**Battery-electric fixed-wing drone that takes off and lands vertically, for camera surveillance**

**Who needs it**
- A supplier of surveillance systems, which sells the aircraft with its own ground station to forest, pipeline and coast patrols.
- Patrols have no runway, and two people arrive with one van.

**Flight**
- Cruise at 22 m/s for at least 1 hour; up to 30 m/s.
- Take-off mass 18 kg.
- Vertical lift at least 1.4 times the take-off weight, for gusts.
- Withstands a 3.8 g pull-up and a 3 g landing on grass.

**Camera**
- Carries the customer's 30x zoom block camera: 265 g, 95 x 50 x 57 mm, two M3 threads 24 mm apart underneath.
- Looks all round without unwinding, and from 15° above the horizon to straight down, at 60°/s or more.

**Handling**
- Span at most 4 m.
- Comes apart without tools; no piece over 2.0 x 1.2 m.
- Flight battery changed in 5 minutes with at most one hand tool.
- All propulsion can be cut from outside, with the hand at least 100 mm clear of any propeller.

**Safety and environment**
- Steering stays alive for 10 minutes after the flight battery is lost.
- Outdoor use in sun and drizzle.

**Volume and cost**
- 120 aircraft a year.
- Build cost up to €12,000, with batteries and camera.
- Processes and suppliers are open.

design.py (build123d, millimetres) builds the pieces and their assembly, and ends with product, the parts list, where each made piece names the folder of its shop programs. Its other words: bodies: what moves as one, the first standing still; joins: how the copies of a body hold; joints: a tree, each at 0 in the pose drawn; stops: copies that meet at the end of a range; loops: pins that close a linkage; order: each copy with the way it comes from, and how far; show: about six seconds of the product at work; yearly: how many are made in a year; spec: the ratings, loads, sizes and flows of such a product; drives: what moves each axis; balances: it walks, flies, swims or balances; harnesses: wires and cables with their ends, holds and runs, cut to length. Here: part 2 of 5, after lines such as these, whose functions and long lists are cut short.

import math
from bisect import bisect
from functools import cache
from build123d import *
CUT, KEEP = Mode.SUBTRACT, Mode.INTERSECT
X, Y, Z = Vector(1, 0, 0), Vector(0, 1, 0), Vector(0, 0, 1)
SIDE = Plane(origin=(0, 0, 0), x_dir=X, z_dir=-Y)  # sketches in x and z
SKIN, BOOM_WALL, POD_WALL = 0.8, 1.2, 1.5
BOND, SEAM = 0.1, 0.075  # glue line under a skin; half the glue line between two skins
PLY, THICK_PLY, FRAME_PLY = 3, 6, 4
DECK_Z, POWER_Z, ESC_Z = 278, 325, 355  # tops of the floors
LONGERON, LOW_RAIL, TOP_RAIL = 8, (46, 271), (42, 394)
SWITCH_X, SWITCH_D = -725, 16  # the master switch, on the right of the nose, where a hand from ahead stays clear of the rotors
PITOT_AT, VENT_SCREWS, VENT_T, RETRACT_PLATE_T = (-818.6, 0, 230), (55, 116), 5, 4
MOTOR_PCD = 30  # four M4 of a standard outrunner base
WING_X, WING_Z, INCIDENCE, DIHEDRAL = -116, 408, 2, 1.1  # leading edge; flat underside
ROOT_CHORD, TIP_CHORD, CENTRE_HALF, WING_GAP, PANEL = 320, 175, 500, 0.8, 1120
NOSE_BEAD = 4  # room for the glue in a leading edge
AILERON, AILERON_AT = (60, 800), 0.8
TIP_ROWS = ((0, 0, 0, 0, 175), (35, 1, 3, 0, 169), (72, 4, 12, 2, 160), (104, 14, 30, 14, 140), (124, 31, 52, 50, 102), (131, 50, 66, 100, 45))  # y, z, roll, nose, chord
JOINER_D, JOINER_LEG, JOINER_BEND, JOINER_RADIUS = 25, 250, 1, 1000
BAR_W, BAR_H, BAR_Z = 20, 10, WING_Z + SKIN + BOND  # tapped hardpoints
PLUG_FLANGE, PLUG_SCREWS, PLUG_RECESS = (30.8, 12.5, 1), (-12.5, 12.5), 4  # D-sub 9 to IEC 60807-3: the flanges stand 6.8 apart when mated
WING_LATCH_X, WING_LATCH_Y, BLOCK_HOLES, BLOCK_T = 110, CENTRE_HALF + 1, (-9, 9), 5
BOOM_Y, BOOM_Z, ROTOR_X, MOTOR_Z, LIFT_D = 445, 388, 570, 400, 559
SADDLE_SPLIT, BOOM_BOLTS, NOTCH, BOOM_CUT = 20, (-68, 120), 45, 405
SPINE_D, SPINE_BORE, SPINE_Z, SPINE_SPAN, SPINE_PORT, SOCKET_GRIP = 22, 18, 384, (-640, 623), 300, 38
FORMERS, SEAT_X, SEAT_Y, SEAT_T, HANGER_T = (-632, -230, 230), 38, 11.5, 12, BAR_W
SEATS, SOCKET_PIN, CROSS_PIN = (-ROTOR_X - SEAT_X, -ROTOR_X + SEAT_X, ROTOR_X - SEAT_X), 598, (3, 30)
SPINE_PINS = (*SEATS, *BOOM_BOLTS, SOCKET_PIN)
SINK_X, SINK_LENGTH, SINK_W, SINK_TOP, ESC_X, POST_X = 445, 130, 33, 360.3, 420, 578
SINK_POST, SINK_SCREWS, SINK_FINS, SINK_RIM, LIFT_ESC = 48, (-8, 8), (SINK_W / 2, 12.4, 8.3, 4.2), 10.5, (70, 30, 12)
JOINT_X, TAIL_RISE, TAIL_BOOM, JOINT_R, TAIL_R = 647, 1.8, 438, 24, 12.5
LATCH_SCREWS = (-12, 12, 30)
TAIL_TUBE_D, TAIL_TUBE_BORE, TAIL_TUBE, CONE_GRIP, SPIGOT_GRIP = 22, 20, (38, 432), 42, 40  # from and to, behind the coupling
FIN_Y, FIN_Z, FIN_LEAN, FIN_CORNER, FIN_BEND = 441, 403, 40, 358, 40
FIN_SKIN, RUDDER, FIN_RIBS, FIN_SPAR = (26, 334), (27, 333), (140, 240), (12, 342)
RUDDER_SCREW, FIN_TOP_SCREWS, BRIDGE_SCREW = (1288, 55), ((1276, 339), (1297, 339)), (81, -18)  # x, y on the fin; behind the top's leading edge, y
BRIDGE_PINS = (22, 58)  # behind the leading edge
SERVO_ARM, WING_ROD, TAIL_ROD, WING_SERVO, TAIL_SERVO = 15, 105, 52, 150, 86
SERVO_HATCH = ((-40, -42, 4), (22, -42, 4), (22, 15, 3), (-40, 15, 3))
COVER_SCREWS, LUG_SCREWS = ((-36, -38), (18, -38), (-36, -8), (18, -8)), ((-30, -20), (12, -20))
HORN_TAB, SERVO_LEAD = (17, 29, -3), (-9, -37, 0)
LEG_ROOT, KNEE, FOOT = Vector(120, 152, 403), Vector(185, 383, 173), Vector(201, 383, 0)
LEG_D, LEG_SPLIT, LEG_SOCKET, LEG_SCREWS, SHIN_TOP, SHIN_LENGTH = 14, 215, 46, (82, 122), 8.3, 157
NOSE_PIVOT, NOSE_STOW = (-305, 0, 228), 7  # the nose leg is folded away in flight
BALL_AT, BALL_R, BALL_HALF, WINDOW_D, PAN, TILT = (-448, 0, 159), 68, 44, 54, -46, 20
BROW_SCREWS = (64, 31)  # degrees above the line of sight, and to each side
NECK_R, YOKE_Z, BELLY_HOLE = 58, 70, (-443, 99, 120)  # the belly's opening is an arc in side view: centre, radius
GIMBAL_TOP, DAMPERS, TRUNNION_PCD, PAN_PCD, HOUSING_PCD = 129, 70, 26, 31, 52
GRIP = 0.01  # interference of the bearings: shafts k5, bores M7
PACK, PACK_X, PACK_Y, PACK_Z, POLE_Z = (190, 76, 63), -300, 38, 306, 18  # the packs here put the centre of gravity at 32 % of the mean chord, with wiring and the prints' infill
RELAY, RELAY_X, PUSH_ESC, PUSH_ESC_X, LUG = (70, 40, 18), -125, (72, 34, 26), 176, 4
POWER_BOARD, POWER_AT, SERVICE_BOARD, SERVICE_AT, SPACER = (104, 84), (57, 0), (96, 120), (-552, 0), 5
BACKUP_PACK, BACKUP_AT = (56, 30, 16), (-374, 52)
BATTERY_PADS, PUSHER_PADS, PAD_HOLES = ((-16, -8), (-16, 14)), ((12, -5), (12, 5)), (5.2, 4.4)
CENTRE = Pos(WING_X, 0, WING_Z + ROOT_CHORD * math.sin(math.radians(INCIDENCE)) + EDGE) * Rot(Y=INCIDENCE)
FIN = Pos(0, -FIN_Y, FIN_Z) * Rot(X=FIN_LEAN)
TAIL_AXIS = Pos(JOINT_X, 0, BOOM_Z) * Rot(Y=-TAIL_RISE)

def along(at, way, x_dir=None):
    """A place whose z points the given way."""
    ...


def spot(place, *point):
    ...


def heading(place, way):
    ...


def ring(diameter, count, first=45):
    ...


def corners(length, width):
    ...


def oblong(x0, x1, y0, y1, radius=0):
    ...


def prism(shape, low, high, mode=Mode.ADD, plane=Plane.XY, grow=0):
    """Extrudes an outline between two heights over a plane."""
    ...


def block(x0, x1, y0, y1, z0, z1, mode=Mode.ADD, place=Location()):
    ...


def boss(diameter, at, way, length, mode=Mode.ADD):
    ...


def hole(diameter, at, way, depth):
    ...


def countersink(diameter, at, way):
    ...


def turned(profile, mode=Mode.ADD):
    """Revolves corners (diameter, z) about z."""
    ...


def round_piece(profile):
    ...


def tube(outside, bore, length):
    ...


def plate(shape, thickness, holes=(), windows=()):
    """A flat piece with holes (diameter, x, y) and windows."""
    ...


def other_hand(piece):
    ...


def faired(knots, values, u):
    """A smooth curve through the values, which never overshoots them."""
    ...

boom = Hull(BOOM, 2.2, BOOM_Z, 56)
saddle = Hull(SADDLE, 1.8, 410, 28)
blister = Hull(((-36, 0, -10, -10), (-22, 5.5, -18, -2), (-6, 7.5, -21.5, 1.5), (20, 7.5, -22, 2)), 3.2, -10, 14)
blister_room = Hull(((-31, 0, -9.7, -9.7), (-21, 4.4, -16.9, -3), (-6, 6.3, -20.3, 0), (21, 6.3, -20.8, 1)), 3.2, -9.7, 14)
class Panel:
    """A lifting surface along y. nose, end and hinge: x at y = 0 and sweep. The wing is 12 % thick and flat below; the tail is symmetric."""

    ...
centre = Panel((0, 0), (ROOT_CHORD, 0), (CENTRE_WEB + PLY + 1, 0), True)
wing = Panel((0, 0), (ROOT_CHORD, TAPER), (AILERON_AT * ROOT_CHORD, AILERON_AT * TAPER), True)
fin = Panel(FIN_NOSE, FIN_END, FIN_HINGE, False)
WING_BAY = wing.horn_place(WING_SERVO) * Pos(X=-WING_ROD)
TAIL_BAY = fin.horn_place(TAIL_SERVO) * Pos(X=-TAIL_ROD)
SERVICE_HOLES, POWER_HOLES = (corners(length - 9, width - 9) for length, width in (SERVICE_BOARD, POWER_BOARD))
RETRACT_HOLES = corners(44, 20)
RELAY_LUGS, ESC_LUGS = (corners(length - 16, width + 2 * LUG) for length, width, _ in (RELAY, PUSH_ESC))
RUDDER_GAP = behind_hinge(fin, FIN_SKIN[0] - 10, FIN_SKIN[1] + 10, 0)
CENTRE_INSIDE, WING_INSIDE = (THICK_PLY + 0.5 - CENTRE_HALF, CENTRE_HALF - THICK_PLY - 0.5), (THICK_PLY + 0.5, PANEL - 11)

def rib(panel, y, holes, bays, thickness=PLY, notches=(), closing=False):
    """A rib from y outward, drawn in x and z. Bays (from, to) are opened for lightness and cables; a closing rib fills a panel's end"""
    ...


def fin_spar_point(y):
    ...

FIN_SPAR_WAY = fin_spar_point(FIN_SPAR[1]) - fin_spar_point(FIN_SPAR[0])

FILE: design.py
def fin_rib(y):
    x = fin_spar_point(y + PLY / 2).X
    return rib(fin, y, [], [(round(fin.nose(y)) + 26, round(fin.nose(y)) + 56)], notches=[oblong(x - 4.6, x + 4.6, -4.1, 4.1, 4)])


def make_lower_fin_rib():
    return fin_rib(FIN_RIBS[0])


def make_upper_fin_rib():
    return fin_rib(FIN_RIBS[1])


def web(panel, y0, y1):
    """The rear spar web, which closes the panel ahead of the hinge"""
    stretch = math.hypot(1, panel.hinge(1) - panel.hinge(0))
    return plate([(y * stretch, panel.z(panel.hinge(y) - 1, y, side, SKIN + BOND)) for y, side in ((y0, -1), (y1, -1), (y1, 1), (y0, 1))], PLY)


def make_centre_web():
    return web(centre, THICK_PLY - CENTRE_HALF, CENTRE_HALF - THICK_PLY)


def make_wing_web():
    return web(wing, *WING_INSIDE)


def make_fin_web():
    return web(fin, FIN_SKIN[0] + 5, FIN_SKIN[1] - 11)


def make_latch_block():
    return plate(oblong(-7, 7, -13.5, 13.5, 2), BLOCK_T, [(3, 0, y) for y in BLOCK_HOLES])


def make_wing_joiner():
    """Bonded in the outer wing, slides in the centre spar; its bend sets the dihedral"""
    with BuildPart() as part:
        with BuildLine():
            FilletPolyline((0, -JOINER_LEG, 0), (0, 0, 0), heading(Rot(X=JOINER_BEND), Y * JOINER_LEG), radius=JOINER_RADIUS)
        with BuildSketch(SIDE.offset(JOINER_LEG)):
            Circle(JOINER_D / 2)
            Circle(JOINER_D / 2 - 1.5, mode=CUT)
        sweep()
    return part.part


def surface_faces(panel, span, horn):
    """A control surface in its hinge's frame: outline, underside, the bevel that lets it swing down, and the ends of the horn's slot."""
    back = panel.hinge_place(horn).inverse()
    plan = [spot(back, x, y, panel.z(x, y, 1)) for x, y in ((panel.hinge(span[0]) + 1, span[0]), (panel.end(span[0]), span[0]), (panel.end(span[1]), span[1]), (panel.hinge(span[1]) + 1, span[1]))]
    a, b, c = (spot(back, x, y, panel.z(x, y, -1)) for x, y in ((panel.hinge(span[0]), span[0]), (panel.end(span[0]), span[0]), (panel.end(span[1]), span[1])))
    bevel = Plane(origin=(plan[0].X, 0, -1.5), z_dir=heading(Rot(Y=-32), X))
    slot = [spot(back * panel.horn_place(horn), x, 0, HORN_TAB[2]) for x in HORN_TAB[:2]]
    return [(p.X, p.Y) for p in plan], Plane(origin=a, z_dir=(b - a).cross(c - a)), bevel, (slot[0].X - 1.5, slot[1].X + 3, slot[1].Z + 0.2)


def control_surface(panel, span, horn):
    plan, underside, bevel, (x0, x1, floor) = surface_faces(panel, span, horn)
    with BuildPart() as part:
        prism(plan, -25, 0)
        split(bisect_by=underside)
        split(bisect_by=bevel)
        prism(oblong(x0, x1, -1.1, 1.1, 1.05), -25, floor, CUT)
    return part.part


def make_right_aileron():
    return control_surface(wing, AILERON, WING_SERVO)


RUDDER_SEAT = fin.hinge_place(TAIL_SERVO).inverse() * fin.place(*RUDDER_SCREW, 1)


def make_left_ruddervator():
    with BuildPart() as part:
        add(control_surface(fin, RUDDER, TAIL_SERVO))
        hole(1.5, RUDDER_SEAT.position + Z, -Z, 15)  # for the screw beside the horn
    return part.part


def make_left_aileron():
    return other_hand(make_right_aileron())


def make_right_ruddervator():
    return other_hand(make_left_ruddervator())


def hinge_strip(span):
    """Aramid cloth, bonded across the gap on the upper surface"""
    half = (span[1] - span[0]) / 2 - 3
    return plate(oblong(-9, 9, -half, half), 0.3)


def make_aileron_hinge():
    return hinge_strip(AILERON)


def make_ruddervator_hinge():
    return hinge_strip(RUDDER)


HORN = ((-2.9, -SERVO_ARM - 2.9, 2.8), (6, -SERVO_ARM - 2.9, 6), (HORN_TAB[1], -9, 2), (HORN_TAB[1], HORN_TAB[2]), (HORN_TAB[0], HORN_TAB[2]), (HORN_TAB[0], -SERVO_ARM + 2.9, 1), (-2.9, -SERVO_ARM + 2.9, 2.8))


def make_horn():
    return plate(HORN, 2, [(2, 0, -SERVO_ARM)])


def servo_mount(panel, bay, y):
    """Fills the panel's depth round the servo, and seats its cover"""
    with BuildPart() as part:
        add(bay.inverse() * panel.solid(y - 70, y + 40, SKIN + BOND))
        prism(SERVO_HATCH, -20, 7, KEEP, grow=2.5)
        prism(SERVO_HATCH, -9, 0, grow=-0.4)
        prism(SERVO_HATCH, -20, -9, CUT)
        block(-27.3, 9.3, -37.3, 0, -20, 20, CUT)
        block(-17, 30, -3.5, 9.5, -20, -4, CUT)
        block(-17, 15, -3.5, 9.5, -20, 20, CUT)
        block(-33.5, 15.5, -25.5, -14.5, -20, 1, CUT)
        block(-14, -4, -50, -37, -3.5, 20, CUT)
        block(-14, -4, -43, -37, -20, 0, CUT)
        for x, y in COVER_SCREWS:
            hole(1.7, (x, y, -9), Z, 7)
        for x, y in LUG_SCREWS:
            hole(1.7, (x, y, 1), Z, 10)
    return part.part


@cache
def make_right_wing_servo_mount():
    return servo_mount(wing, WING_BAY, WING_SERVO)


@cache
def make_left_tail_servo_mount():
    return servo_mount(fin, TAIL_BAY, TAIL_SERVO)


def make_left_wing_servo_mount():
    return other_hand(make_right_wing_servo_mount())


def make_right_tail_servo_mount():
    return other_hand(make_left_tail_servo_mount())


@cache
def make_servo_cover_a():
    with BuildPart() as part:
        add(Pos(Y=3.4) * blister.solid())
        block(-50, 50, -20, 20, -10.3, 10, CUT)
        prism(SERVO_HATCH, -10.4, -9, grow=-0.4)
        add(Pos(Y=3.4) * blister_room.solid(), mode=CUT)
        block(18, 25, -2, 8.8, -11, -8, CUT)
        for x, y in COVER_SCREWS:
            hole(2.4, (x, y, -11), Z, 3)
    return part.part


def make_servo_cover_b():
    return other_hand(make_servo_cover_a())


LIGHT = Pos(74, PANEL + 92, 4.6) * Rot(X=200)


@cache
def make_right_wing_tip():
    rows = [[faired(range(len(TIP_ROWS)), column, k / 3) for column in zip(*TIP_ROWS)] for k in range(3 * len(TIP_ROWS) - 2)]
    with BuildPart() as part:
        add(Solid.make_loft([Pos(nose, PANEL + 0.2 + y, z) * Rot(X=roll) * (SIDE * wing.profile(chord).outer_wire()) for y, z, roll, nose, chord in rows]))
        add(wing.solid(PANEL - 10, PANEL + 1, SKIN + BOND))
        block(-5, NOSE_BEAD, PANEL - 11, PANEL + 0.15, -20, 20, CUT)
        loft([Pos(8, y, z) * (SIDE * wing.profile(chord, thin=0.85)) for y, z, chord in ((PANEL - 11, 1.5, 140), (PANEL + 66, 4.8, 128))], mode=CUT)
        prism(oblong(-16.2, 16.2, -5.2, 5.2, 5), -1, 10, CUT, Plane(LIGHT))
        hole(7, LIGHT.position, heading(LIGHT, -Z), 12)
        hole(6, spot(LIGHT, 0, 0, -9), (0, -1, -0.14), 45)
    return part.part


def make_left_wing_tip():
    return other_hand(make_right_wing_tip())


@cache
def make_left_tail_root():
    """The boom's end cone with the fin's foot, in the frame of the tail boom."""
    on_fin = (Pos(Y=-BOOM_Y) * TAIL_AXIS).inverse() * FIN
    start = TAIL_BOOM + 12
    with BuildPart() as foot:
        loft([Pos(Z=3) * fin.section(0, thin=0.8), fin.section(FIN_SKIN[0] - 0.2)], ruled=True)
        with BuildPart():
            add(fin.solid(FIN_SKIN[0] - 1, FIN_SKIN[0] + 4, SKIN + BOND))
            prism(RUDDER_GAP, -20, 20, CUT)
    with BuildPart() as part:
        with BuildSketch():
            with BuildLine():
                Spline((start, 11), (start + 80, 11), (start + 160, 9), (start + 232, 2))
                Polyline((start + 232, 2), (start + 232, 0), (start, 0), (start, 11))
            make_face()
        revolve(axis=Axis.X)
        add(on_fin * foot.part)
        hole(16.2, (start, 0, 0), X, 41)
        hole(10, (start, 0, 0), X, 115)
        prism(((1180, -2), (1210, -2), (1216, FIN_SKIN[0] + 5), (1192, FIN_SKIN[0] + 5)), -4, 4, CUT, Plane(on_fin))
        hole(8.2, spot(on_fin, fin_spar_point(FIN_SPAR[0] - 0.5)), heading(on_fin, FIN_SPAR_WAY), 30)
    return part.part


def make_right_tail_root():
    return other_hand(make_left_tail_root())


BEND_START = FIN_CORNER - FIN_BEND * math.tan(math.radians(FIN_LEAN / 2))
BRIDGE_X, BRIDGE_Z = fin.nose(BEND_START), spot(FIN, 0, FIN_CORNER, 0).Z
TAIL_LATCH = along((BRIDGE_X + 38, 0, BRIDGE_Z + fin.z(BRIDGE_X + 35, BEND_START, -1)), -Z, Y)
FIN_SEATS = [FIN * fin.place(x, y, -1) for x, y in FIN_TOP_SCREWS]
BRIDGE_SEAT = Pos(Z=BRIDGE_Z) * Panel((BRIDGE_X, 0), (fin.end(BEND_START), 0), (0, 0), False).place(BRIDGE_X + BRIDGE_SCREW[0], BRIDGE_SCREW[1], -1)


def bridge_half(screws, seats):
    """Half of the tail's flat top, with the bend into the left fin."""
    chord = fin.end(BEND_START) - BRIDGE_X
    pivot = spot(FIN, 0, BEND_START, -FIN_BEND)
    top = Plane(origin=(BRIDGE_X, 0, BRIDGE_Z), x_dir=X, z_dir=-Y)
    with BuildPart() as part:
        add(FIN * fin.solid(FIN_SKIN[1] - 10, FIN_SKIN[1] + 1, SKIN + BOND))
        prism(RUDDER_GAP, -20, 20, CUT, Plane(FIN))
        add(FIN * fin.solid(FIN_SKIN[1] + 0.2, BEND_START))
        add(Solid.revolve(FIN * fin.section(BEND_START), FIN_LEAN, Axis(pivot, -X)))
        prism(fin.profile(chord), 0.1, -pivot.Y, plane=top)
        prism(fin.profile(chord, 1.3), 40, -pivot.Y - 2, CUT, top)
        for x in (11, 72):
            hole(5, (BRIDGE_X + x, 0, BRIDGE_Z), -Y, 41)
        for x in BRIDGE_PINS:
            hole(5.2, (BRIDGE_X + x, 0, BRIDGE_Z), -Y, 26)
        hole(8.2, spot(FIN, fin_spar_point(FIN_SPAR[1] + 0.5)), heading(FIN, -FIN_SPAR_WAY), 30)
        for y in screws:
            hole(4, spot(TAIL_LATCH, -abs(y), 0, 1), Z, 8.5)
        for seat in seats:
            hole(1.7, spot(seat, 0, 0, 1), heading(seat, -Z), 8)
    return part.part


def make_left_tail_bridge():
    return bridge_half(LATCH_SCREWS[:1], [*FIN_SEATS, BRIDGE_SEAT])


def make_right_tail_bridge():
    return other_hand(bridge_half(LATCH_SCREWS[1:], FIN_SEATS))


# ---------------------------------------------------------------- Booms

BOOM_NOTCHES = [(-ROTOR_X - NOTCH, -ROTOR_X + NOTCH, MOTOR_Z - 3.3), (WING_X - 2, WING_X + ROOT_CHORD + 2, BOOM_CUT), (ROTOR_X - NOTCH, ROTOR_X + NOTCH, MOTOR_Z - 3.3)]
SINK_OPENINGS = [oblong(x - SINK_LENGTH / 2 - 1.2, x + SINK_LENGTH / 2 + 1.2, -SINK_W / 2 - 0.4, SINK_W / 2 + 0.4, 1.6) for x in (-SINK_X, SINK_X)]
KEEL_POST = boom.place(POST_X, 180)


def boom_half(side):
    add(boom.solid())
    add(boom.solid(BOOM_WALL), mode=CUT)
    block(-800, 700, -40, 40, BOOM_Z + side * SEAM, BOOM_Z + side * 50, KEEP)


def make_upper_boom_shell():
    with BuildPart() as part:
        boom_half(1)
        for x0, x1, z in BOOM_NOTCHES:
            block(x0, x1, -40, 40, z, 450, CUT)
    return part.part


def make_lower_boom_shell():
    with BuildPart() as part:
        boom_half(-1)
        for opening in SINK_OPENINGS:
            prism(opening, 340, BOOM_Z, CUT)
        for x in BOOM_BOLTS:
            hole(5.5, (x, 0, 340), Z, 35)
        hole(3.4, spot(KEEL_POST, 0, 0, 1), heading(KEEL_POST, -Z), 5)
    return part.part


def saddle_half(x0, x1):
    """The fillet between boom and wing."""
    with BuildPart() as part:
        add(saddle.solid())
        block(x0, x1, -36.5, 36.5, 380, 450, KEEP)  # blunt edges
        prism(boom.frame(0, 1, -0.2), -300, 300, CUT, Plane.YZ)
        add(CENTRE * centre.solid(-80, 80, -0.15), mode=CUT)
        block(WING_X + 2, WING_X + ROOT_CHORD - 10, -18, 18, 400, 412, CUT)
        block(WING_X + 2, 0, -18, 18, 400, 420, CUT)
        block(0, 182, -40, 40, 412, 430, CUT)
    return part.part


def make_front_saddle():
    return saddle_half(-185, SADDLE_SPLIT - 0.1)


def make_rear_saddle():
    return saddle_half(SADDLE_SPLIT + 0.1, 222)


HANGER_DROP, HANGER_RISE, LEAD_IN = 20.55, BAR_Z - SPINE_Z, 0.5
HANGER_SIDE = ((15, -HANGER_DROP, 13), (15, 5, 6), (6, 14, 6.5), (6, HANGER_RISE, 0.5))
HANGER = (*HANGER_SIDE, *((-y, z, radius) for y, z, radius in HANGER_SIDE[::-1]))


def spine_eye(shape, thickness):
    """A block that is bonded on the spine. Its cross pin, on the spine's neutral axis, places and clocks it."""
    prism(shape, 0, thickness)
    hole(SPINE_D + 0.2, (0, 0, 0), Z, thickness)
    for z, way in ((0, Z), (thickness, -Z)):
        countersink(SPINE_D + 0.2 + 2 * LEAD_IN, (0, 0, z), way)
    hole(CROSS_PIN[0] + 0.05, (-20, 0, thickness / 2), X, 40)


def make_boom_hanger():
    """Closes round the spine and is bolted from above against its boom bar, metal on metal; the screw below holds the lower shell"""
    with BuildPart() as part:
        spine_eye(HANGER, HANGER_T)
        hole(5, (0, -HANGER_DROP, HANGER_T / 2), Y, 50)
    return part.part


def former(x):
    return plate(boom.frame(x, x + PLY, BOOM_WALL + 1.4 * BOND), PLY, [(SPINE_D + 0.2, 0, SPINE_Z)], [oblong(-16, 16, SPINE_Z + 5, 430, 2)])


def make_boom_former():
    return former(FORMERS[1])


def make_nose_former():
    return former(FORMERS[0])


SEAT_TOP = MOTOR_Z - 3 - SPINE_Z
SEAT = ((-15.5, -14, 13), (15.5, -14, 13), (15.5, SEAT_TOP, 0.5), (-15.5, SEAT_TOP, 0.5))


def plate_threads(place, z):
    for side in (-1, 1):
        for diameter, depth in ((3, 5.8), (2.5, 7)):
            hole(diameter, spot(place, side * SEAT_Y, SEAT_TOP, z), heading(place, -Y), depth)


def make_motor_seat():
    """Two of these carry a front motor; a rear motor stands on one, and on the coupling socket"""
    with BuildPart() as part:
        spine_eye(SEAT, SEAT_T)
        plate_threads(Location(), SEAT_T / 2)
    return part.part


def make_motor_plate():
    with BuildPart() as part:
        add(plate(oblong(1 - NOTCH, NOTCH - 1, -22, 22, 6), 3, [(12, 0, 0), *((3.4, x, y) for x, y in corners(2 * SEAT_X, 2 * SEAT_Y))]))
        for x, y in ring(MOTOR_PCD, 4):
            hole(4.5, (x, y, 0), Z, 3)
    return part.part


DISC_HOLES = (16, 16, 7.4, 7.4, 7.4, 16)  # the large ones lie beside the tab, and balance it within 0.1 g mm


def make_rotor_disc():
    """Turns with the rotor, under the propeller."""
    with BuildPart() as part:
        boss(64, (0, 0, 0), Z, 1.5)
        prism(oblong(20, 42, -9, 9, 4), 0, 1.5)
        for diameter, x, y in ((6.2, 0, 0), (3.1, -6, 0), (3.1, 6, 0), *((size, *at) for size, at in zip(DISC_HOLES, ring(42, 6, 0)))):
            hole(diameter, (x, y, 0), Z, 1.5)
    return part.part


NUT_EYE = 18
NUT_PROFILE = ((6, 0), (20, 0), (20, 2), (13, 5), (13, 15, 20), (6, 26, 2), (0, 26), (0, 13), (5, 13), (5, 10), (6, 10))


def make_propeller_nut():
    with BuildPart() as part:
        turned(NUT_PROFILE)
        hole(3, (0, -10, NUT_EYE), Y, 20)
    return part.part


def cone_d(t, wall=0.0):
    """Diameter of the tail boom, t behind the coupling."""
    return round(2 * (JOINT_R + (TAIL_R - JOINT_R) * t / TAIL_BOOM - wall), 2)


CONE_ANGLE = math.degrees(math.atan((JOINT_R - TAIL_R) / TAIL_BOOM))
BOOM_LATCH = Pos(Z=JOINT_R + 0.1) * Rot(Y=CONE_ANGLE)
BOOM_KEEPER = Pos(Z=JOINT_R)
LATHE = Rot(Y=90)  # lays a turned piece along x
LINED = BOOM_WALL + BOND
SOCKET_PROFILE = ((0, -63), (41, -63), (41, -32), (45.2, -32), (45.2, -17), (2 * JOINT_R, -17), (2 * JOINT_R, 0), (40, 0), (36, -22), (0, -22))
# The cone seats on its taper, 1 in 5.5, with 0.3 left at the shoulder for the latches to draw on
CONE_END = TAIL_TUBE[0] + CONE_GRIP
PLUG_PROFILE = ((32, -20), (35.2, -20), (36.45, -19.5), (40.05, 0.3), (cone_d(3), 0.3), (cone_d(3), 3), (cone_d(3, LINED), 3), (cone_d(38, LINED), 38), (28, 42), (26, CONE_END),
                (TAIL_TUBE_D + 1.2, CONE_END), (TAIL_TUBE_D + 0.2, CONE_END - 0.5), (TAIL_TUBE_D + 0.2, TAIL_TUBE[0]), (19, TAIL_TUBE[0]), (19, 35), (32, 35))
SPIGOT_STOP = TAIL_TUBE[1] - TAIL_BOOM
SPIGOT_PROFILE = ((12, SPIGOT_STOP - SPIGOT_GRIP), (TAIL_TUBE_BORE - 1.2, SPIGOT_STOP - SPIGOT_GRIP), (TAIL_TUBE_BORE - 0.2, SPIGOT_STOP - SPIGOT_GRIP + 0.5), (TAIL_TUBE_BORE - 0.2, SPIGOT_STOP),
                  (cone_d(TAIL_BOOM, LINED), SPIGOT_STOP), (cone_d(TAIL_BOOM, LINED), 0), (2 * TAIL_R, 0), (2 * TAIL_R, 10), (22, 12), (16, 12), (16, 51.5), (15, 52), (12, 52))


def latch_holes(diameter, seat, screws, back, turns=(0, 180)):
    for turn in turns:
        for x in screws:
            hole(diameter, spot(back * Rot(X=turn) * seat, x, 0, 1), heading(back * Rot(X=turn) * seat, -Z), 10)


SOCKET_MOUTH, SOCKET_NECK = SPINE_SPAN[1] - SOCKET_GRIP, 32
SPINE_IN_SOCKET = (TAIL_AXIS * LATHE).inverse() * along((SOCKET_MOUTH, 0, SPINE_Z), X, Y)


def make_coupling_socket():
    """Its neck reaches under the rear motor's plate, which is screwed to it. The spine is bonded in it up to a shoulder, and pinned"""
    mouth, aft = SPINE_IN_SOCKET.position, heading(SPINE_IN_SOCKET, Z)
    with BuildPart() as part:
        turned(SOCKET_PROFILE)
        block(-40, 40, -40, 40, -10, SOCKET_NECK, CUT, SPINE_IN_SOCKET)
        prism(SEAT, 0, SOCKET_NECK + 1, plane=Plane(SPINE_IN_SOCKET))
        hole(SPINE_D + 0.25, mouth, aft, SOCKET_GRIP)
        hole(SPINE_BORE, mouth, aft, SOCKET_GRIP + 5)
        countersink(SPINE_D + 0.25 + 2 * LEAD_IN, mouth, aft)
        hole(CROSS_PIN[0] + 0.05, spot(SPINE_IN_SOCKET, -20, 0, SOCKET_PIN - SOCKET_MOUTH), Y, 40)
        plate_threads(SPINE_IN_SOCKET, ROTOR_X + SEAT_X - SOCKET_MOUTH)
        latch_holes(3, BOOM_KEEPER, LATCH_SCREWS[:1], LATHE.inverse())
    return part.part


def make_coupling_cone():
    with BuildPart() as part:
        turned(PLUG_PROFILE)
        latch_holes(3, BOOM_LATCH, LATCH_SCREWS[1:], LATHE.inverse())
    return part.part


def tail_cone(t0, t1, wall=0.0):
    return Solid.make_cone(cone_d(t0, wall) / 2, cone_d(t1, wall) / 2, t1 - t0, Plane(origin=(t0, 0, 0), x_dir=-Z, z_dir=X))


def make_tail_boom_shell():
    with BuildPart() as part:
        add(tail_cone(3.2, TAIL_BOOM - 0.2))
        add(tail_cone(0, TAIL_BOOM, BOOM_WALL), mode=CUT)
        block(0, TAIL_BOOM, -30, 30, SEAM, 30, KEEP)
        latch_holes(3.4, BOOM_LATCH, LATCH_SCREWS[1:], Location(), (0,))
    return part.part


def make_tail_spigot():
    return round_piece(SPIGOT_PROFILE)


SINK_SIDE = [(SINK_W / 2 - 1.2, 0), (SINK_W / 2 - 1.2, SINK_RIM), (SINK_W / 2, SINK_RIM)] + [(face - y, z) for face in SINK_FINS for y, z in ((0, -1.5), (0, -4), (1.2, -4), (1.2, -1.5))][1:]
SINK = SINK_SIDE + [(-y, z) for y, z in SINK_SIDE[::-1]]


def make_heat_sink():
    """Carries a motor controller and closes the boom under it, with its fins in the rotor's wash; the two come out together."""
    with BuildPart() as part:
        prism(SINK, -SINK_LENGTH / 2, SINK_LENGTH / 2, plane=Plane.YZ)
        for x in SINK_SCREWS:
            hole(3.4, (SINK_POST + x, 0, 0), -Z, 2)
    return part.part


def make_sink_cap():
    """Closes an end of the heat sink where it stands out of the boom"""
    with BuildPart() as part:
        prism(oblong(1.3 - SINK_W / 2, SINK_W / 2 - 1.3, SINK_TOP, SINK_TOP + SINK_RIM - 2), 0, 2)
        prism(boom.frame(0, 1, BOOM_WALL), 0, 2, CUT)
    return part.part


def make_sink_post():
    """Bonded under the spine, with two inserts for a heat sink"""
    with BuildPart() as part:
        prism(oblong(-13, 13, -4.5, 4.5, 2), 0, SPINE_Z - SINK_TOP - 9)
        hole(SPINE_D + 0.2, (-15, 0, SPINE_Z - SINK_TOP), X, 30)
        for x in SINK_SCREWS:
            hole(4, (x, 0, 0), Z, 7)
    return part.part


def make_keel_post():
    """Bonded under the spine; takes the screw that holds the lower shell under the rear motor"""
    with BuildPart() as part:
        boss(9, (POST_X, 0, SPINE_Z - 10.5), -Z, 15)
        block(-10, 10, -10, 10, -BOOM_WALL - 0.4, 10, CUT, KEEL_POST)
        hole(SPINE_D + 0.2, (POST_X - 10, 0, SPINE_Z), X, 20)
        hole(4, KEEL_POST.position, heading(KEEL_POST, -Z), 15)
    return part.part


# ---------------------------------------------------------------- Legs

THIGH = along(LEG_ROOT, KNEE - LEG_ROOT, (FOOT - KNEE).cross(KNEE - LEG_ROOT))
THIGH_LENGTH, KNEE_ANGLE = (KNEE - LEG_ROOT).length, (KNEE - LEG_ROOT).get_angle(FOOT - KNEE)
SHIN = Pos(Z=THIGH_LENGTH) * Rot(X=-KNEE_ANGLE)
STRUT = along(LEG_ROOT, KNEE - LEG_ROOT, Z.cross(KNEE - LEG_ROOT).cross(KNEE - LEG_ROOT))
STRUT_MITRE, STRUT_LENGTH = (KNEE - LEG_ROOT).get_angle(-Z), round(THIGH_LENGTH) - 10


def leg_section(place, t):
    """The fairing's section, t along the strut."""
    share = min(t / THIGH_LENGTH, 1.12)
    return place * Face(Wire([Edge.make_ellipse(23 - 10.5 * share, 9.5 + 0.8 * share)]))


def make_leg_strut():
    with BuildPart() as part:
        turned(((LEG_D - 2, -20), (LEG_D, -20), (LEG_D, STRUT_LENGTH), (LEG_D - 2, STRUT_LENGTH)))
        split(bisect_by=Plane(origin=(0, 0, 0), z_dir=heading(STRUT.inverse(), -Z)))
    return part.part


def make_leg_plate():
    return plate(((-8, LEG_SCREWS[0] - 8, 6), (8, LEG_SCREWS[0] - 8, 6), (14, LEG_ROOT.Y + 16, 8), (-14, LEG_ROOT.Y + 16, 8)), WING_Z - LEG_ROOT.Z, [(5.5, 0, y) for y in LEG_SCREWS])


@cache
def make_right_leg_fairing():
    down = heading(THIGH.inverse(), -Z)
    with BuildPart() as part:
        loft([leg_section(Pos(Z=t), t) for t in (-30, LEG_SPLIT)])
        hole(LEG_D + 0.3, (0, 0, -40), Z, 300)
        split(bisect_by=Plane(origin=(0, 0, 1.6), z_dir=down))
        extrude(part.faces().filter_by(GeomType.PLANE).sort_by(Axis.Z)[0], 0.8, dir=-down)
        hole(LEG_D + 0.35, (0, 0, -40), Z, 60)
    return part.part


def make_left_leg_fairing():
    return other_hand(make_right_leg_fairing())


def make_knee():
    radius = 25
    lead = radius * math.tan(math.radians(KNEE_ANGLE / 2))
    bend = [leg_section(Pos(0, radius, THIGH_LENGTH - lead) * Rot(X=-KNEE_ANGLE * k / 4) * Pos(Y=-radius), THIGH_LENGTH + lead * (k / 2 - 1)) for k in range(5)]
    with BuildPart() as part:
        loft([leg_section(Pos(Z=LEG_SPLIT + 0.1), LEG_SPLIT), bend[0]])
        loft(bend)
        loft([bend[-1], leg_section(SHIN * Pos(Z=LEG_SOCKET), THIGH_LENGTH + LEG_SOCKET)])
        fillet(part.edges().sort_by(Axis.Z)[-1], 1.5)
        hole(LEG_D + 0.3, (0, 0, 0), Z, STRUT_LENGTH + 0.2)
        hole(LEG_D + 0.3, spot(SHIN, 0, 0, SHIN_TOP), heading(SHIN, Z), LEG_SOCKET)
    return part.part


# ---------------------------------------------------------------- Gimbal: x is the line of sight, y the tilt axis

BALL_WALL, ARM_Y, ARM_T, ARM_W, ARM_BOSS = 2.5, BALL_HALF + 2, 6, 38, 14
CRADLE_Y, CRADLE_T, CRADLE_W, CRADLE_DROP, CRADLE_RISE = BALL_HALF - BALL_WALL - 0.15, 3, 42, 33, 21
ARM_SCREW, CHEEK_SCREW, STOP_R, WINDOW_X, SHAFT_PORT = 10, 32, 24, 59, 75.5
PILOT_D, SHELL_SCREWS, CAMERA_SCREWS = 14.5, corners(33, 32), (-12, 12)  # the shells' screws lie clear of the yoke's arms
CRADLE_SIDE = ((CRADLE_Y, -CRADLE_DROP, 9.5), (CRADLE_Y, CRADLE_RISE, 0.5), (CRADLE_Y - CRADLE_T, CRADLE_RISE, 0.5), (CRADLE_Y - CRADLE_T, CRADLE_T - CRADLE_DROP, 6.5))
CRADLE = (*CRADLE_SIDE, *((-y, z, radius) for y, z, radius in CRADLE_SIDE[::-1]))


def ball_half(side, stop):
    """Half of the camera's shell, with a lug that meets the tilt stop."""
    with BuildPart() as room:
        Sphere(BALL_R - BALL_WALL, rotation=(90, 90 + side * 90, 0))
        block(-80, 80, BALL_WALL - BALL_HALF, BALL_HALF - BALL_WALL, -80, 80, KEEP)
    with BuildPart() as part:
        Sphere(BALL_R, rotation=(90, 90 + side * 90, 0))
        block(side * 0.1, side * 80, -BALL_HALF, BALL_HALF, -80, 80, KEEP)
        add(room.part, mode=CUT)
        hole(15, (0, -50, 0), Y, 100)
        for x, z in SHELL_SCREWS:
            hole(3.4, (x, -50, z), Y, 100)
            for way in (-1, 1):
                countersink(6.8, (x, way * BALL_HALF, z), -Y * way)
        (x, z), = ring(2 * STOP_R, 1, stop)
        boss(4, (x, BALL_HALF, z), Y, 1.5)
    return part.part


BROW_SEATS = [Rot(Y=90 - BROW_SCREWS[0]) * Rot(X=side * BROW_SCREWS[1]) * Pos(Z=BALL_R - 2) for side in (1, -1)]

def make_ball_front():
    """Two screws are sunk in its brow."""
    with BuildPart() as part:
        add(ball_half(1, 61))
        boss(WINDOW_D + 10, (WINDOW_X - 2, 0, 0), X, 2)
        hole(WINDOW_D - 6, (40, 0, 0), X, 40)
        hole(WINDOW_D + 0.3, (WINDOW_X, 0, 0), X, 20)
        for seat in BROW_SEATS:
            boss(8, spot(seat, 0, 0, 0.5), heading(seat, -Z), 7.5)
            hole(5, seat.position, heading(seat, Z), 3)
            hole(1.7, seat.position, heading(seat, -Z), 8)
    return part.part


def make_ball_back():
    return ball_half(-1, 209)


def make_camera_cradle():
    """Joins the two trunnions under the camera; their pilots sit in holes that are reamed in line"""
    with BuildPart() as part:
        prism(CRADLE, -CRADLE_W / 2, CRADLE_W / 2, plane=Plane.YZ)
        hole(PILOT_D, (0, -50, 0), Y, 100)
        for x, z in SHELL_SCREWS:
            hole(3, (x, -50, z), Y, 100)
        for x, z in ring(TRUNNION_PCD, 4):
            hole(3.4, (x, -50, z), Y, 100)
            for way in (-1, 1):
                countersink(6.8, (x, way * CRADLE_Y, z), -Y * way)
        for x in CAMERA_SCREWS:
            hole(3.4, (x, 0, -CRADLE_DROP), Z, CRADLE_T)
    return part.part


# Seats for bearings 6801 and 6804
TRUNNION_PROFILE = ((8, 34), (34, 34), (34, CRADLE_Y - CRADLE_T), (PILOT_D - 0.03, CRADLE_Y - CRADLE_T), (PILOT_D - 0.03, ARM_Y + 1), (12 + GRIP, ARM_Y + 1), (12 + GRIP, 58.5), (11, 59), (8, 59))
PAN_SHAFT_PROFILE = ((14, YOKE_Z + 0.5), (17.2, YOKE_Z + 0.5), (17.8, YOKE_Z + 0.8), (17.8, YOKE_Z + 3), (38, YOKE_Z + 3), (38, 78), (23.4, 78), (23.4, 80), (20 + GRIP, 80), (20 + GRIP, 112.3), (18.6, 113), (14, 113))
PAN_HOUSING_PROFILE = ((29, 78.5), (38, 78.5), (38, 92), (44, 95), (44, GIMBAL_TOP - 5), (59, GIMBAL_TOP - 5), (59, GIMBAL_TOP), (41, GIMBAL_TOP), (40.1, GIMBAL_TOP - 0.5), (40.1, 97),
                       (32.6, 97), (32 - GRIP, 96.6), (32 - GRIP, 80), (29, 80))
HOUSING_SCREWS, RING_SCREWS = ring(HOUSING_PCD, 4), ring(HOUSING_PCD, 2, 0)
SPACER_PROFILE = ((28, 0), (31.9, 0), (31.9, 3), (28, 3))


def make_trunnion():
    with BuildPart() as part:
        turned(TRUNNION_PROFILE)
        for x, y in ring(TRUNNION_PCD, 4):
            hole(3, (x, y, 30), Z, 12)
    return part.part


def make_pan_shaft():
    with BuildPart() as part:
        turned(PAN_SHAFT_PROFILE)
        for x, y in ring(PAN_PCD, 4):
            hole(3, (x, y, YOKE_Z), Z, 10)
        hole(3.2, (0, -20, SHAFT_PORT), Y, 40)
    return part.part


def make_bearing_spacer():
    return round_piece(SPACER_PROFILE)


def make_pan_housing():
    with BuildPart() as part:
        turned(PAN_HOUSING_PROFILE)
        for x, y in HOUSING_SCREWS + RING_SCREWS:
            hole(3, (x, y, GIMBAL_TOP), -Z, 6)
    return part.part


ARM = ((-ARM_W / 2, -ARM_W / 2, ARM_W / 2 - 0.5), (ARM_W / 2, -ARM_W / 2, ARM_W / 2 - 0.5), (ARM_W / 2, YOKE_Z, 1), (-ARM_W / 2, YOKE_Z, 1))
YOKE_PORTS = ((22.5, 48.5), (22.5, -48.5))
ARM_HOLES = ((18.6, 0, 0), (3, 0, STOP_R), (3, -ARM_SCREW, CHEEK_SCREW), (3, ARM_SCREW, CHEEK_SCREW))


def make_yoke_arm():
    """Holds a tilt bearing, and behind it the motor's stator or the encoder's head"""
    with BuildPart() as part:
        prism(ARM, 0, ARM_T)
        boss(ARM_W - 2, (0, 0, 0), Z, ARM_BOSS)
        hole(32.1, (0, 0, ARM_T), Z, ARM_BOSS)
        hole(21 - GRIP, (0, 0, 1), Z, ARM_BOSS)
        for diameter, x, y in ARM_HOLES:
            hole(diameter, (x, y, 0), Z, ARM_T)
        for x in (-ARM_SCREW, ARM_SCREW):
            hole(3, (x, YOKE_Z, ARM_T / 2), -Y, 8)
            hole(2.5, (x, YOKE_Z, ARM_T / 2), -Y, 10)
    return part.part


def make_yoke_plate():
    holes = [(18, 0, 0), *((3.4, x, y) for x, y in ring(PAN_PCD, 4) + corners(2 * ARM_SCREW, 2 * ARM_Y + ARM_T)), *((26, x, 0) for x in (-38, 38)), *((5, x, y) for x, y in YOKE_PORTS)]
    return plate(Face(Wire.make_circle(NECK_R)), 3, holes)


def make_cheek():
    def body(wall, mode):
        Sphere(BALL_R - wall, rotation=(0, 0, -90), mode=mode)
        with Locations(Pos(Z=(YOKE_Z - 0.3 + wall) / 2) * Rot(Z=-90)):
            Cylinder(NECK_R - wall, YOKE_Z - 0.3 + wall, mode=mode)
    with BuildPart() as posts:
        for x in (-ARM_SCREW, ARM_SCREW):
            boss(9, (x, ARM_Y + ARM_T, CHEEK_SCREW), Y, 15)
        Sphere(BALL_R - 0.8, rotation=(0, 0, -90), mode=KEEP)
    with BuildPart() as part:
        body(0, Mode.ADD)
        body(1.6, CUT)
        block(-80, 80, ARM_Y + 0.8, 80, -80, 80, KEEP)
        extrude(part.faces().filter_by(Plane.XZ)[0], 0.8, dir=-Y)
        add(posts.part)
        for x in (-ARM_SCREW, ARM_SCREW):
            hole(3.4, (x, ARM_Y, CHEEK_SCREW), Y, 20)
            hole(6.2, (x, ARM_Y + ARM_T + 3, CHEEK_SCREW), Y, 20)
    return part.part


def make_gimbal_plate():
    """Its window passes the slip ring, so that the gimbal comes out whole, downward, after four screws and three plugs"""
    holes = [(8, 0, -15), (8, 0, 15), *((3.4, x, y) for x, y in corners(DAMPERS, DAMPERS) + HOUSING_SCREWS)]
    return plate(oblong(-41, 41, -41, 41, 6), 2, holes, [oblong(-30.5, 30.5, -8.5, 8.5, 4)])


def board(size, holes, wire_holes=()):
    return plate(oblong(-size[0] / 2, size[0] / 2, -size[1] / 2, size[1] / 2), 1.6, [(3.2, x, y) for x, y in holes] + list(wire_holes))


def make_power_board():
    return board(POWER_BOARD, POWER_HOLES, [(size, x, y) for size, pads in zip(PAD_HOLES, (BATTERY_PADS, PUSHER_PADS)) for x, y in pads])


def make_service_board():
    return board(SERVICE_BOARD, SERVICE_HOLES)


# ---------------------------------------------------------------- Bought parts

def screw(head, d, length, key):
    """head: corners (diameter, z) from the shank up to the top."""
    top = head[-1][1]
    with BuildPart() as part:
        turned(((0, -length), (0.8 * d, -length), (d, 0.12 * d - length), *head, (0, top)))
        with BuildSketch(Plane.XY.offset(top)):
            RegularPolygon(key / 2, 6, major_radius=False)
        extrude(amount=-0.35 * d, mode=CUT)
    return part.part


def cap_screw(d, length):
    across, key = {2: (3.8, 1.5), 3: (5.5, 2.5), 5: (8.5, 4), 6: (10, 5)}[d]
    return screw(((d, 0), (across, 0), (across, d)), d, length, key)


def button_screw(d, length):
    return screw(((d, 0), (1.9 * d, 0), (1.9 * d, 0.08 * d), (1.6 * d, 0.3 * d), (0.85 * d, 0.55 * d)), d, length, (d + 1) / 2)


def countersunk_screw(d, length):
    return screw(((d, -0.62 * d), (2.24 * d, 0)), d, length, (d + 1) / 2)


def tapping_screw():
    with BuildPart() as part:
        turned(((0, -6.5), (0.4, -6.5), (2.2, -4.7), (2.2, 0), (4.2, 0), (4.2, 1), (2.8, 1.8), (0, 1.8)))
        block(-1.1, 1.1, -0.25, 0.25, 0.8, 2, CUT)
        block(-0.25, 0.25, -1.1, 1.1, 0.8, 2, CUT)
    return part.part


def nut(d, flats, height):
    with BuildPart() as part:
        with BuildSketch():
            RegularPolygon(flats / 2, 6, major_radius=False)
            Circle(d / 2, mode=CUT)
        extrude(amount=height)
    return part.part


def self_locking_nut():
    with BuildPart() as part:
        add(nut(10, 17, 8))
        turned(((10, 8), (16, 8), (16, 10, 1), (10, 10)))
    return part.part


def dowel_pin(d, length):
    return round_piece(((0, 0), (0.8 * d, 0), (d, 0.1 * d), (d, length - 0.1 * d), (0.8 * d, length), (0, length)))


def boom_spine():
    """Carries the lift motors and the tail inside the shells. All its holes lie on the neutral axis"""
    with BuildPart() as part:
        boss(SPINE_D, (SPINE_SPAN[0], 0, 0), X, SPINE_SPAN[1] - SPINE_SPAN[0])
        hole(SPINE_BORE, (SPINE_SPAN[0], 0, 0), X, SPINE_SPAN[1] - SPINE_SPAN[0])
        for x in SPINE_PINS:
            hole(CROSS_PIN[0] + 0.05, (x, -SPINE_D, 0), Y, 2 * SPINE_D)
        hole(10, (SPINE_PORT, 0, 0), Y, SPINE_D)
    return part.part


def bush(outside, length):
    """Lines a cable's hole; the flange lies on z = 0."""
    return round_piece(((outside - 1.3, -length), (outside - 0.1, -length), (outside - 0.1, 0), (outside + 2, 0), (outside + 2, 0.6), (outside - 1.3, 0.6, 0.5)))


def case(length, width, height, radius=2):
    with BuildPart() as part:
        block(-length / 2, length / 2, -width / 2, width / 2, 0, height)
        fillet(part.edges().filter_by(Axis.Z), radius)
    return part.part


SOCKETS = {"Autopilot": {"supply": ("JST GH 6", (12, -20, 16), Z), "outputs": ("JST GH 12", (12, 0, 16), Z), "serial": ("JST GH 5", (12, 20, 16), Z),
                         "satellite": ("JST GH 10", (-12, 14, 16), Z), "static": ("fitting", (0, 0, 20), Z), "pitot": ("fitting", (-24, -25, 10), -X)},
           "Satellite receiver": {"data": ("JST GH 10", (14, 0, 13), Z)},
           "Radio": {"antenna": ("SMA", (-32, -12, 7), -X), "data": ("JST GH 4", (-28, 0, 7), -X), "video": ("JST GH 2", (28, 12, 7), X)},
           "Gimbal controller": {"supply": ("JST PH 4", (0, -28, 5), -Y), "video": ("JST GH 2", (17, -23, 6), X), "pan motor": ("JST GH 3", (-10, -20, 10), Z),
                                 "slip ring": ("JST GH 14", (-10, 0, 10), Z), "pan encoder": ("JST GH 4", (-10, 19, 10), Z)}}


def instrument(name, *size):
    """A cased unit with its sockets."""
    with BuildPart() as part:
        add(case(*size))
        for kind, at, out in SOCKETS[name].values():
            if kind.startswith("JST"):
                half = {"GH": 1.25, "PH": 2}[kind[4:6]] * (int(kind[7:]) + 1.2) / 2
                block(-half, half, -2.35, 2.35, -4.6, 0, CUT, along(at, out, X if out.Y else Y))
            else:
                boss({"SMA": 6.35, "fitting": 3.5}[kind], at, -out, 4)
    return part.part


def d_sub(male):
    """A panel connector with solder cups; the back of its flange lies on z = 0."""
    shell = ((-8.4, 3.95, 2.4), (-7.1, -3.95, 2.4), (7.1, -3.95, 2.4), (8.4, 3.95, 2.4))
    with BuildPart() as part:
        add(case(*PLUG_FLANGE, 1))
        prism(oblong(-9.6, 9.6, -5.3, 5.3, 2), -7, 0)
        prism(shell, PLUG_FLANGE[2], PLUG_FLANGE[2] + 6, grow=0.75 * male)
        if male:
            prism(shell, PLUG_FLANGE[2], 10, CUT, grow=0.25)
        for x in PLUG_SCREWS:
            hole(3.1, (x, 0, 0), Z, 2)
    return part.part


def battery():
    with BuildPart() as part:
        prism(oblong(-PACK[1] / 2, PACK[1] / 2, 0, PACK[2], 4), -PACK[0] / 2, PACK[0] / 2, plane=Plane.YZ)
        socket = along((-PACK[0] / 2, 0, POLE_Z), -X, Y)  # keyed, with two contact blades: Anderson SB50
        for side in (-1, 1):
            block(side * 0.5, side * 18, -8.2, 8.2, -15.5, 0, CUT, socket)
            block(side * 5.5, side * 12.5, -1, 1, -15.5, -3, place=socket)
    return part.part


def lugged(size, lugs):
    add(case(*size))
    block(4 - size[0] / 2, size[0] / 2 - 4, -size[1] / 2 - 2 * LUG, size[1] / 2 + 2 * LUG, 0, 3)
    for x, y in lugs:
        hole(3.4, (x, y, 0), Z, 3)


def fins(x0, x1, y0, count, root):
    for k in range(count):
        block(x0, x1, y0 + 4 * k, y0 + 4 * k + 2.8, root, root + 20, CUT)


RELAY_STUDS, RELAY_SOCKET = ((-24, -11, RELAY[2]), (26, 6, RELAY[2])), (RELAY[0] / 2, -12, 8)


def main_switch():
    with BuildPart() as part:
        lugged(RELAY, RELAY_LUGS)
        fins(-14, 14, -17.4, 9, RELAY[2] - 6)
        for stud in RELAY_STUDS:
            boss(5, stud, Z, 9)
        block(-3.2, 3.2, -2.35, 2.35, -4.6, 0, CUT, along(RELAY_SOCKET, X, Y))  # JST PH socket
    return part.part


def pusher_controller():
    with BuildPart() as part:
        lugged(PUSH_ESC, ESC_LUGS)
        fins(-40, 40, -15.4, 8, PUSH_ESC[2] - 11)
    return part.part


def radio():
    """Its fan blows down through the fins; the air comes in round the gimbal and leaves under the packs."""
    with BuildPart() as part:
        add(instrument("Radio", 56, 36, 14))
        block(-26, 26, -14, 11.2, 14, 20)
        fins(-27, 27, -12.8, 6, 15)
        block(-12.5, 12.5, -14, 11.2, 20, 26)
        hole(23, (0, -1.4, 20), Z, 6)
        boss(11, (0, -1.4, 20), Z, 5.5)
    return part.part


def master_switch():
    return round_piece(((0, -24), (SWITCH_D, -24), (SWITCH_D, 0), (22, 0), (22, 1.5), (6.1, 1.5), (6.1, -8), (0, -8)))


def switch_knob():
    with BuildPart() as part:
        turned(((0, -7.9), (6, -7.9), (6, 1.6), (18, 1.6), (18, 3.5), (0, 3.5)))
        prism(oblong(-8.5, 8.5, -2, 2, 1.5), 3.5, 9)
    return part.part


def thumb_screw():
    return round_piece(((0, -12), (3.2, -12), (4, -11.5), (4, 0), (8, 0), (8, 6), (16, 6), (16, 9.5), (0, 9.5)))


def outrunner_stator(base_d, base_h, core_d, core_top, slots):
    with BuildPart() as part:
        turned(((8.1, 0), (base_d, 0), (base_d, base_h), (20, base_h), (20, base_h + 3), (core_d, base_h + 3), (core_d, core_top), (8.1, core_top)))
        with Locations((0, 0, base_h + 3)), PolarLocations(core_d / 2, slots):
            Box(18, 1.5, core_top, align=(Align.CENTER, Align.CENTER, Align.MIN), mode=CUT)
        for x, y in ring(MOTOR_PCD, 4):
            hole(4, (x, y, 0), Z, 6.5)
    return part.part


def lift_rotor():
    with BuildPart() as part:
        turned(((0, 1), (8, 1), (8, 33), (52, 33), (52, 8), (62, 8), (62, 36, 1), (6, 36), (6, 60), (0, 60)))
        with Locations((0, 0, 20)), PolarLocations(31, 14):
            Box(1.2, 3, 18, mode=CUT)
        for x, y in ring(42, 6, 0):
            hole(9, (x, y, 30), Z, 8)
        for x in (-6, 6):
            boss(2.95, (x, 0, 36), Z, 9)
    return part.part


def pusher_rotor():
    with BuildPart() as part:
        turned(((0, 1), (8, 1), (8, 69), (41, 69), (41, 19), (50, 19), (50, 71), (44, 74), (20, 76), (20, 86), (28, 87), (28, 91), (10, 91), (10, 120), (0, 120)))
        for x, y in ring(31, 6):
            hole(8, (x, y, 66), Z, 12)
    return part.part


def propeller(diameter, pitch, width, hub, bore, hand, pins=()):
    """Two twisted blades along x; hand 1 turns anticlockwise seen from +z and pulls toward +z."""
    shares, *columns = zip((0, 0.3, 7, 0), (0.1, 0.42, 6, 0.3), (0.2, 0.8, 5, 0.85), (0.33, 1, 4.4, 1), (0.5, 0.94, 3.6, 1), (0.7, 0.72, 2.7, 1), (0.88, 0.46, 1.9, 1), (1, 0.2, 1.1, 1))
    sections = []
    for share in (0.02 + 0.98 * k / 16 for k in range(17)):
        radius, (chord, thick, wound) = share * diameter / 2, (faired(shares, column, share) for column in columns)
        twist = wound * math.degrees(math.atan(pitch / (2 * math.pi * radius)))
        sections.append(Pos(radius, 0, hub[1] / 2 + 1) * Rot(X=hand * twist) * Wire([Edge.make_spline([(0, side * y * chord * width, side * z * thick) for y, z in ring(1, 16, 0)[:9]], parameters=list(range(9))) for side in (1, -1)]))
    with BuildPart() as part:
        Cylinder(hub[0] / 2, hub[1], rotation=(0, 0, 90), align=(Align.CENTER, Align.CENTER, Align.MIN))
        for turn in (0, 180):
            add(Rot(Z=turn) * Solid.make_loft(sections))
        for size, x in ((bore, 0), *((3, x) for x in pins)):
            hole(size, (x, 0, 0), Z, hub[1])
    return part.part


def lift_propeller(hand):
    return propeller(LIFT_D, 168, 52, (22, 13.5), 6.1, hand, (-6, 6))  # standard hub: 6 bore, two 3 holes on a 12 circle


def servo_case():
    with BuildPart() as part:
        block(-27, 9, -37, -4, -7.5, 7.5)
        block(-33, 15, -25, -15, -1, 1)
        for x, y in LUG_SCREWS:
            hole(2.4, (x, y, -1), Z, 2)
        hole(6.1, (0, -4, 0), -Y, 8)
        block(-4.1, 4.1, 0, 4.6, -2.75, 2.75, CUT, Pos(SERVO_LEAD))  # JST PA socket
    return part.part


def servo_arm():
    with BuildPart() as part:
        prism(((-4.5, 4.5, 3.5), (4.5, 4.5, 3.5), (2.6, -SERVO_ARM - 2.6, 2.5), (-2.6, -SERVO_ARM - 2.6, 2.5)), -1, 1.5, plane=SIDE)
        boss(6, (0, 0, 0), -Y, 11.9)
        hole(2, (0, 1, -SERVO_ARM), -Y, 3)
    return part.part


LINK_BALL = 4.8


def link_ball():
    with BuildPart() as part:
        Sphere(LINK_BALL / 2)
        Cylinder(1.6, 5.6)
        hole(2.05, (0, 0, -3), Z, 6)
    return part.part


def ball_link():
    with BuildPart() as part:
        boss(6.4, (0, -1.6, 0), Y, 3.2)
        boss(5, (2.6, 0, 0), X, 14.4)
        Sphere(LINK_BALL / 2 + 0.03, rotation=(90, 0, 0), mode=CUT)
        hole(3, (17, 0, 0), -X, 11)
    return part.part


LONG_LEVER, SHORT_LEVER = ((16, 2), (38, 2), (52, 4), (60, 13), (55, 13), (50, 9), (20, 7)), ((16, 2), (38, 2), (42, 3), (42, 5), (20, 6.5))


def toggle_latch(lever):
    """Its loop is screwed in until it draws over centre."""
    with BuildPart() as part:
        block(4, 38, -5, 5, 0, 2)
        prism(lever, -5, 5, plane=SIDE)
        block(15, 37, -3.6, 3.6, 2, 12, CUT)
        block(-4.6, 24, -6.5, 6.5, 3, 4.5)
        block(-3.05, 16, -5, 5, 3, 4.5, CUT)
        for x in LATCH_SCREWS[1:]:
            hole(3.4, (x, 0, 0), Z, 2)
    return part.part


def latch_keeper():
    with BuildPart() as part:
        prism(((-16, 0), (-1.2, 0), (-1.2, 6), (-5, 6), (-5, 4.9), (-2.95, 4.9), (-2.95, 2), (-16, 2)), -4, 4, plane=SIDE)
        hole(3.4, (LATCH_SCREWS[0], 0, 0), Z, 2)
    return part.part


RETRACT_H = DECK_Z - PLY - RETRACT_PLATE_T - NOSE_PIVOT[2]


def retract_body():
    with BuildPart() as part:
        prism(((-27, RETRACT_H), (-27, 16), (-11, -9, 6), (11, -9, 6), (27, 16), (27, RETRACT_H)), -14, 14, plane=SIDE)
        block(-30, 30, -8, 8, -12, 14, CUT)
        prism(((-16, 15), (-16, -15), (-LEG_D / 2, -15), (-LEG_D / 2, -6), (-9.5, -3), (-9.5, 15)), -8, 8, plane=SIDE)  # down stop
        hole(6.1, (0, -15, 0), Y, 30)
        for x, y in RETRACT_HOLES:
            hole(3, (x, y, RETRACT_H), -Z, 8)
    return part.part


def retract_trunnion():
    with BuildPart() as part:
        boss(17, (0, -7.9, 0), Y, 15.8)
        boss(6, (0, -14, 0), Y, 28)
        boss(LEG_D, (0, 0, 0), X, 20)
        boss(LEG_D - 2.1, (0, 0, 0), X, 48)
    return part.part


def strap(loop, width):
    with BuildPart() as part:
        prism(loop, -width / 2, width / 2, plane=Plane.YZ, grow=1.2)
        prism(loop, -width / 2, width / 2, CUT, Plane.YZ)
    return part.part


def backup_strap():
    right, left = ([(LOW_RAIL[0] + side * LONGERON / 2, LOW_RAIL[1] - LONGERON / 2), *((BACKUP_AT[1] + side * BACKUP_PACK[1] / 2, DECK_Z + z) for z in (-PLY, BACKUP_PACK[2]))] for side in (1, -1))
    return strap(right + left[::-1], 10)


def navigation_light():
    with BuildPart() as part:
        prism(oblong(-16, 16, -5, 5, 4.9), -1, 6)
        fillet(part.faces().sort_by(Axis.Z)[-1].edges(), 3)
    return part.part


def camera():
    floor = CRADLE_T - CRADLE_DROP
    with BuildPart() as part:
        block(-40, 36, -25, 25, floor, 27)
        boss(45, (36, 0, 0), X, 19)
        hole(36, (55, 0, 0), -X, 2)
        boss(22, (53, 0, 0), X, 1)
        for x in CAMERA_SCREWS:
            hole(3, (x, 0, floor), Z, 6)
    return part.part


def slip_ring_body():
    with BuildPart() as part:
        prism(oblong(-30, 30, -8, 8, 4), 0, 2)
        boss(12.5, (0, 0, 2), -Z, 26)
        hole(7.1, (0, 0, -24), Z, 12)
        for x in (-HOUSING_PCD / 2, HOUSING_PCD / 2):
            hole(3.4, (x, 0, 0), Z, 2)
    return part.part


TILT_RING = ((12.05, 0), (14.6, 0), (14.6, 0.6), (19, 0.6), (19, 7), (12.05, 7))


def pan_encoder_head():
    with BuildPart() as part:
        add(tube(40, 28, 4))
        block(-30, 30, -30, -6, 0, 4, CUT)
    return part.part


def lock_nut():
    with BuildPart() as part:
        add(tube(27, 20, 4))
        with PolarLocations(13.5, 4):
            Box(3, 3, 10, mode=CUT)
    return part.part


def damper():
    return round_piece(((3, 0), (10, 0), (10, 2), (8, 5), (10, 8), (10, 10), (3, 10), (3, 5.3), (0, 5.3), (0, 4.2), (3, 4.2)))


# ---------------------------------------------------------------- Places. Where there are copies on both sides, the left ones come first.

def mirrored(place, own="y"):
    """The place on the other side, for a piece that is symmetric (or made other-handed) across its own x, y or z."""
    origin, x, z = (Vector(v.X, -v.Y, v.Z) for v in (place.position, heading(place, X), heading(place, Z)))
    return along(origin, -z if own == "z" else z, -x if own == "x" else x)
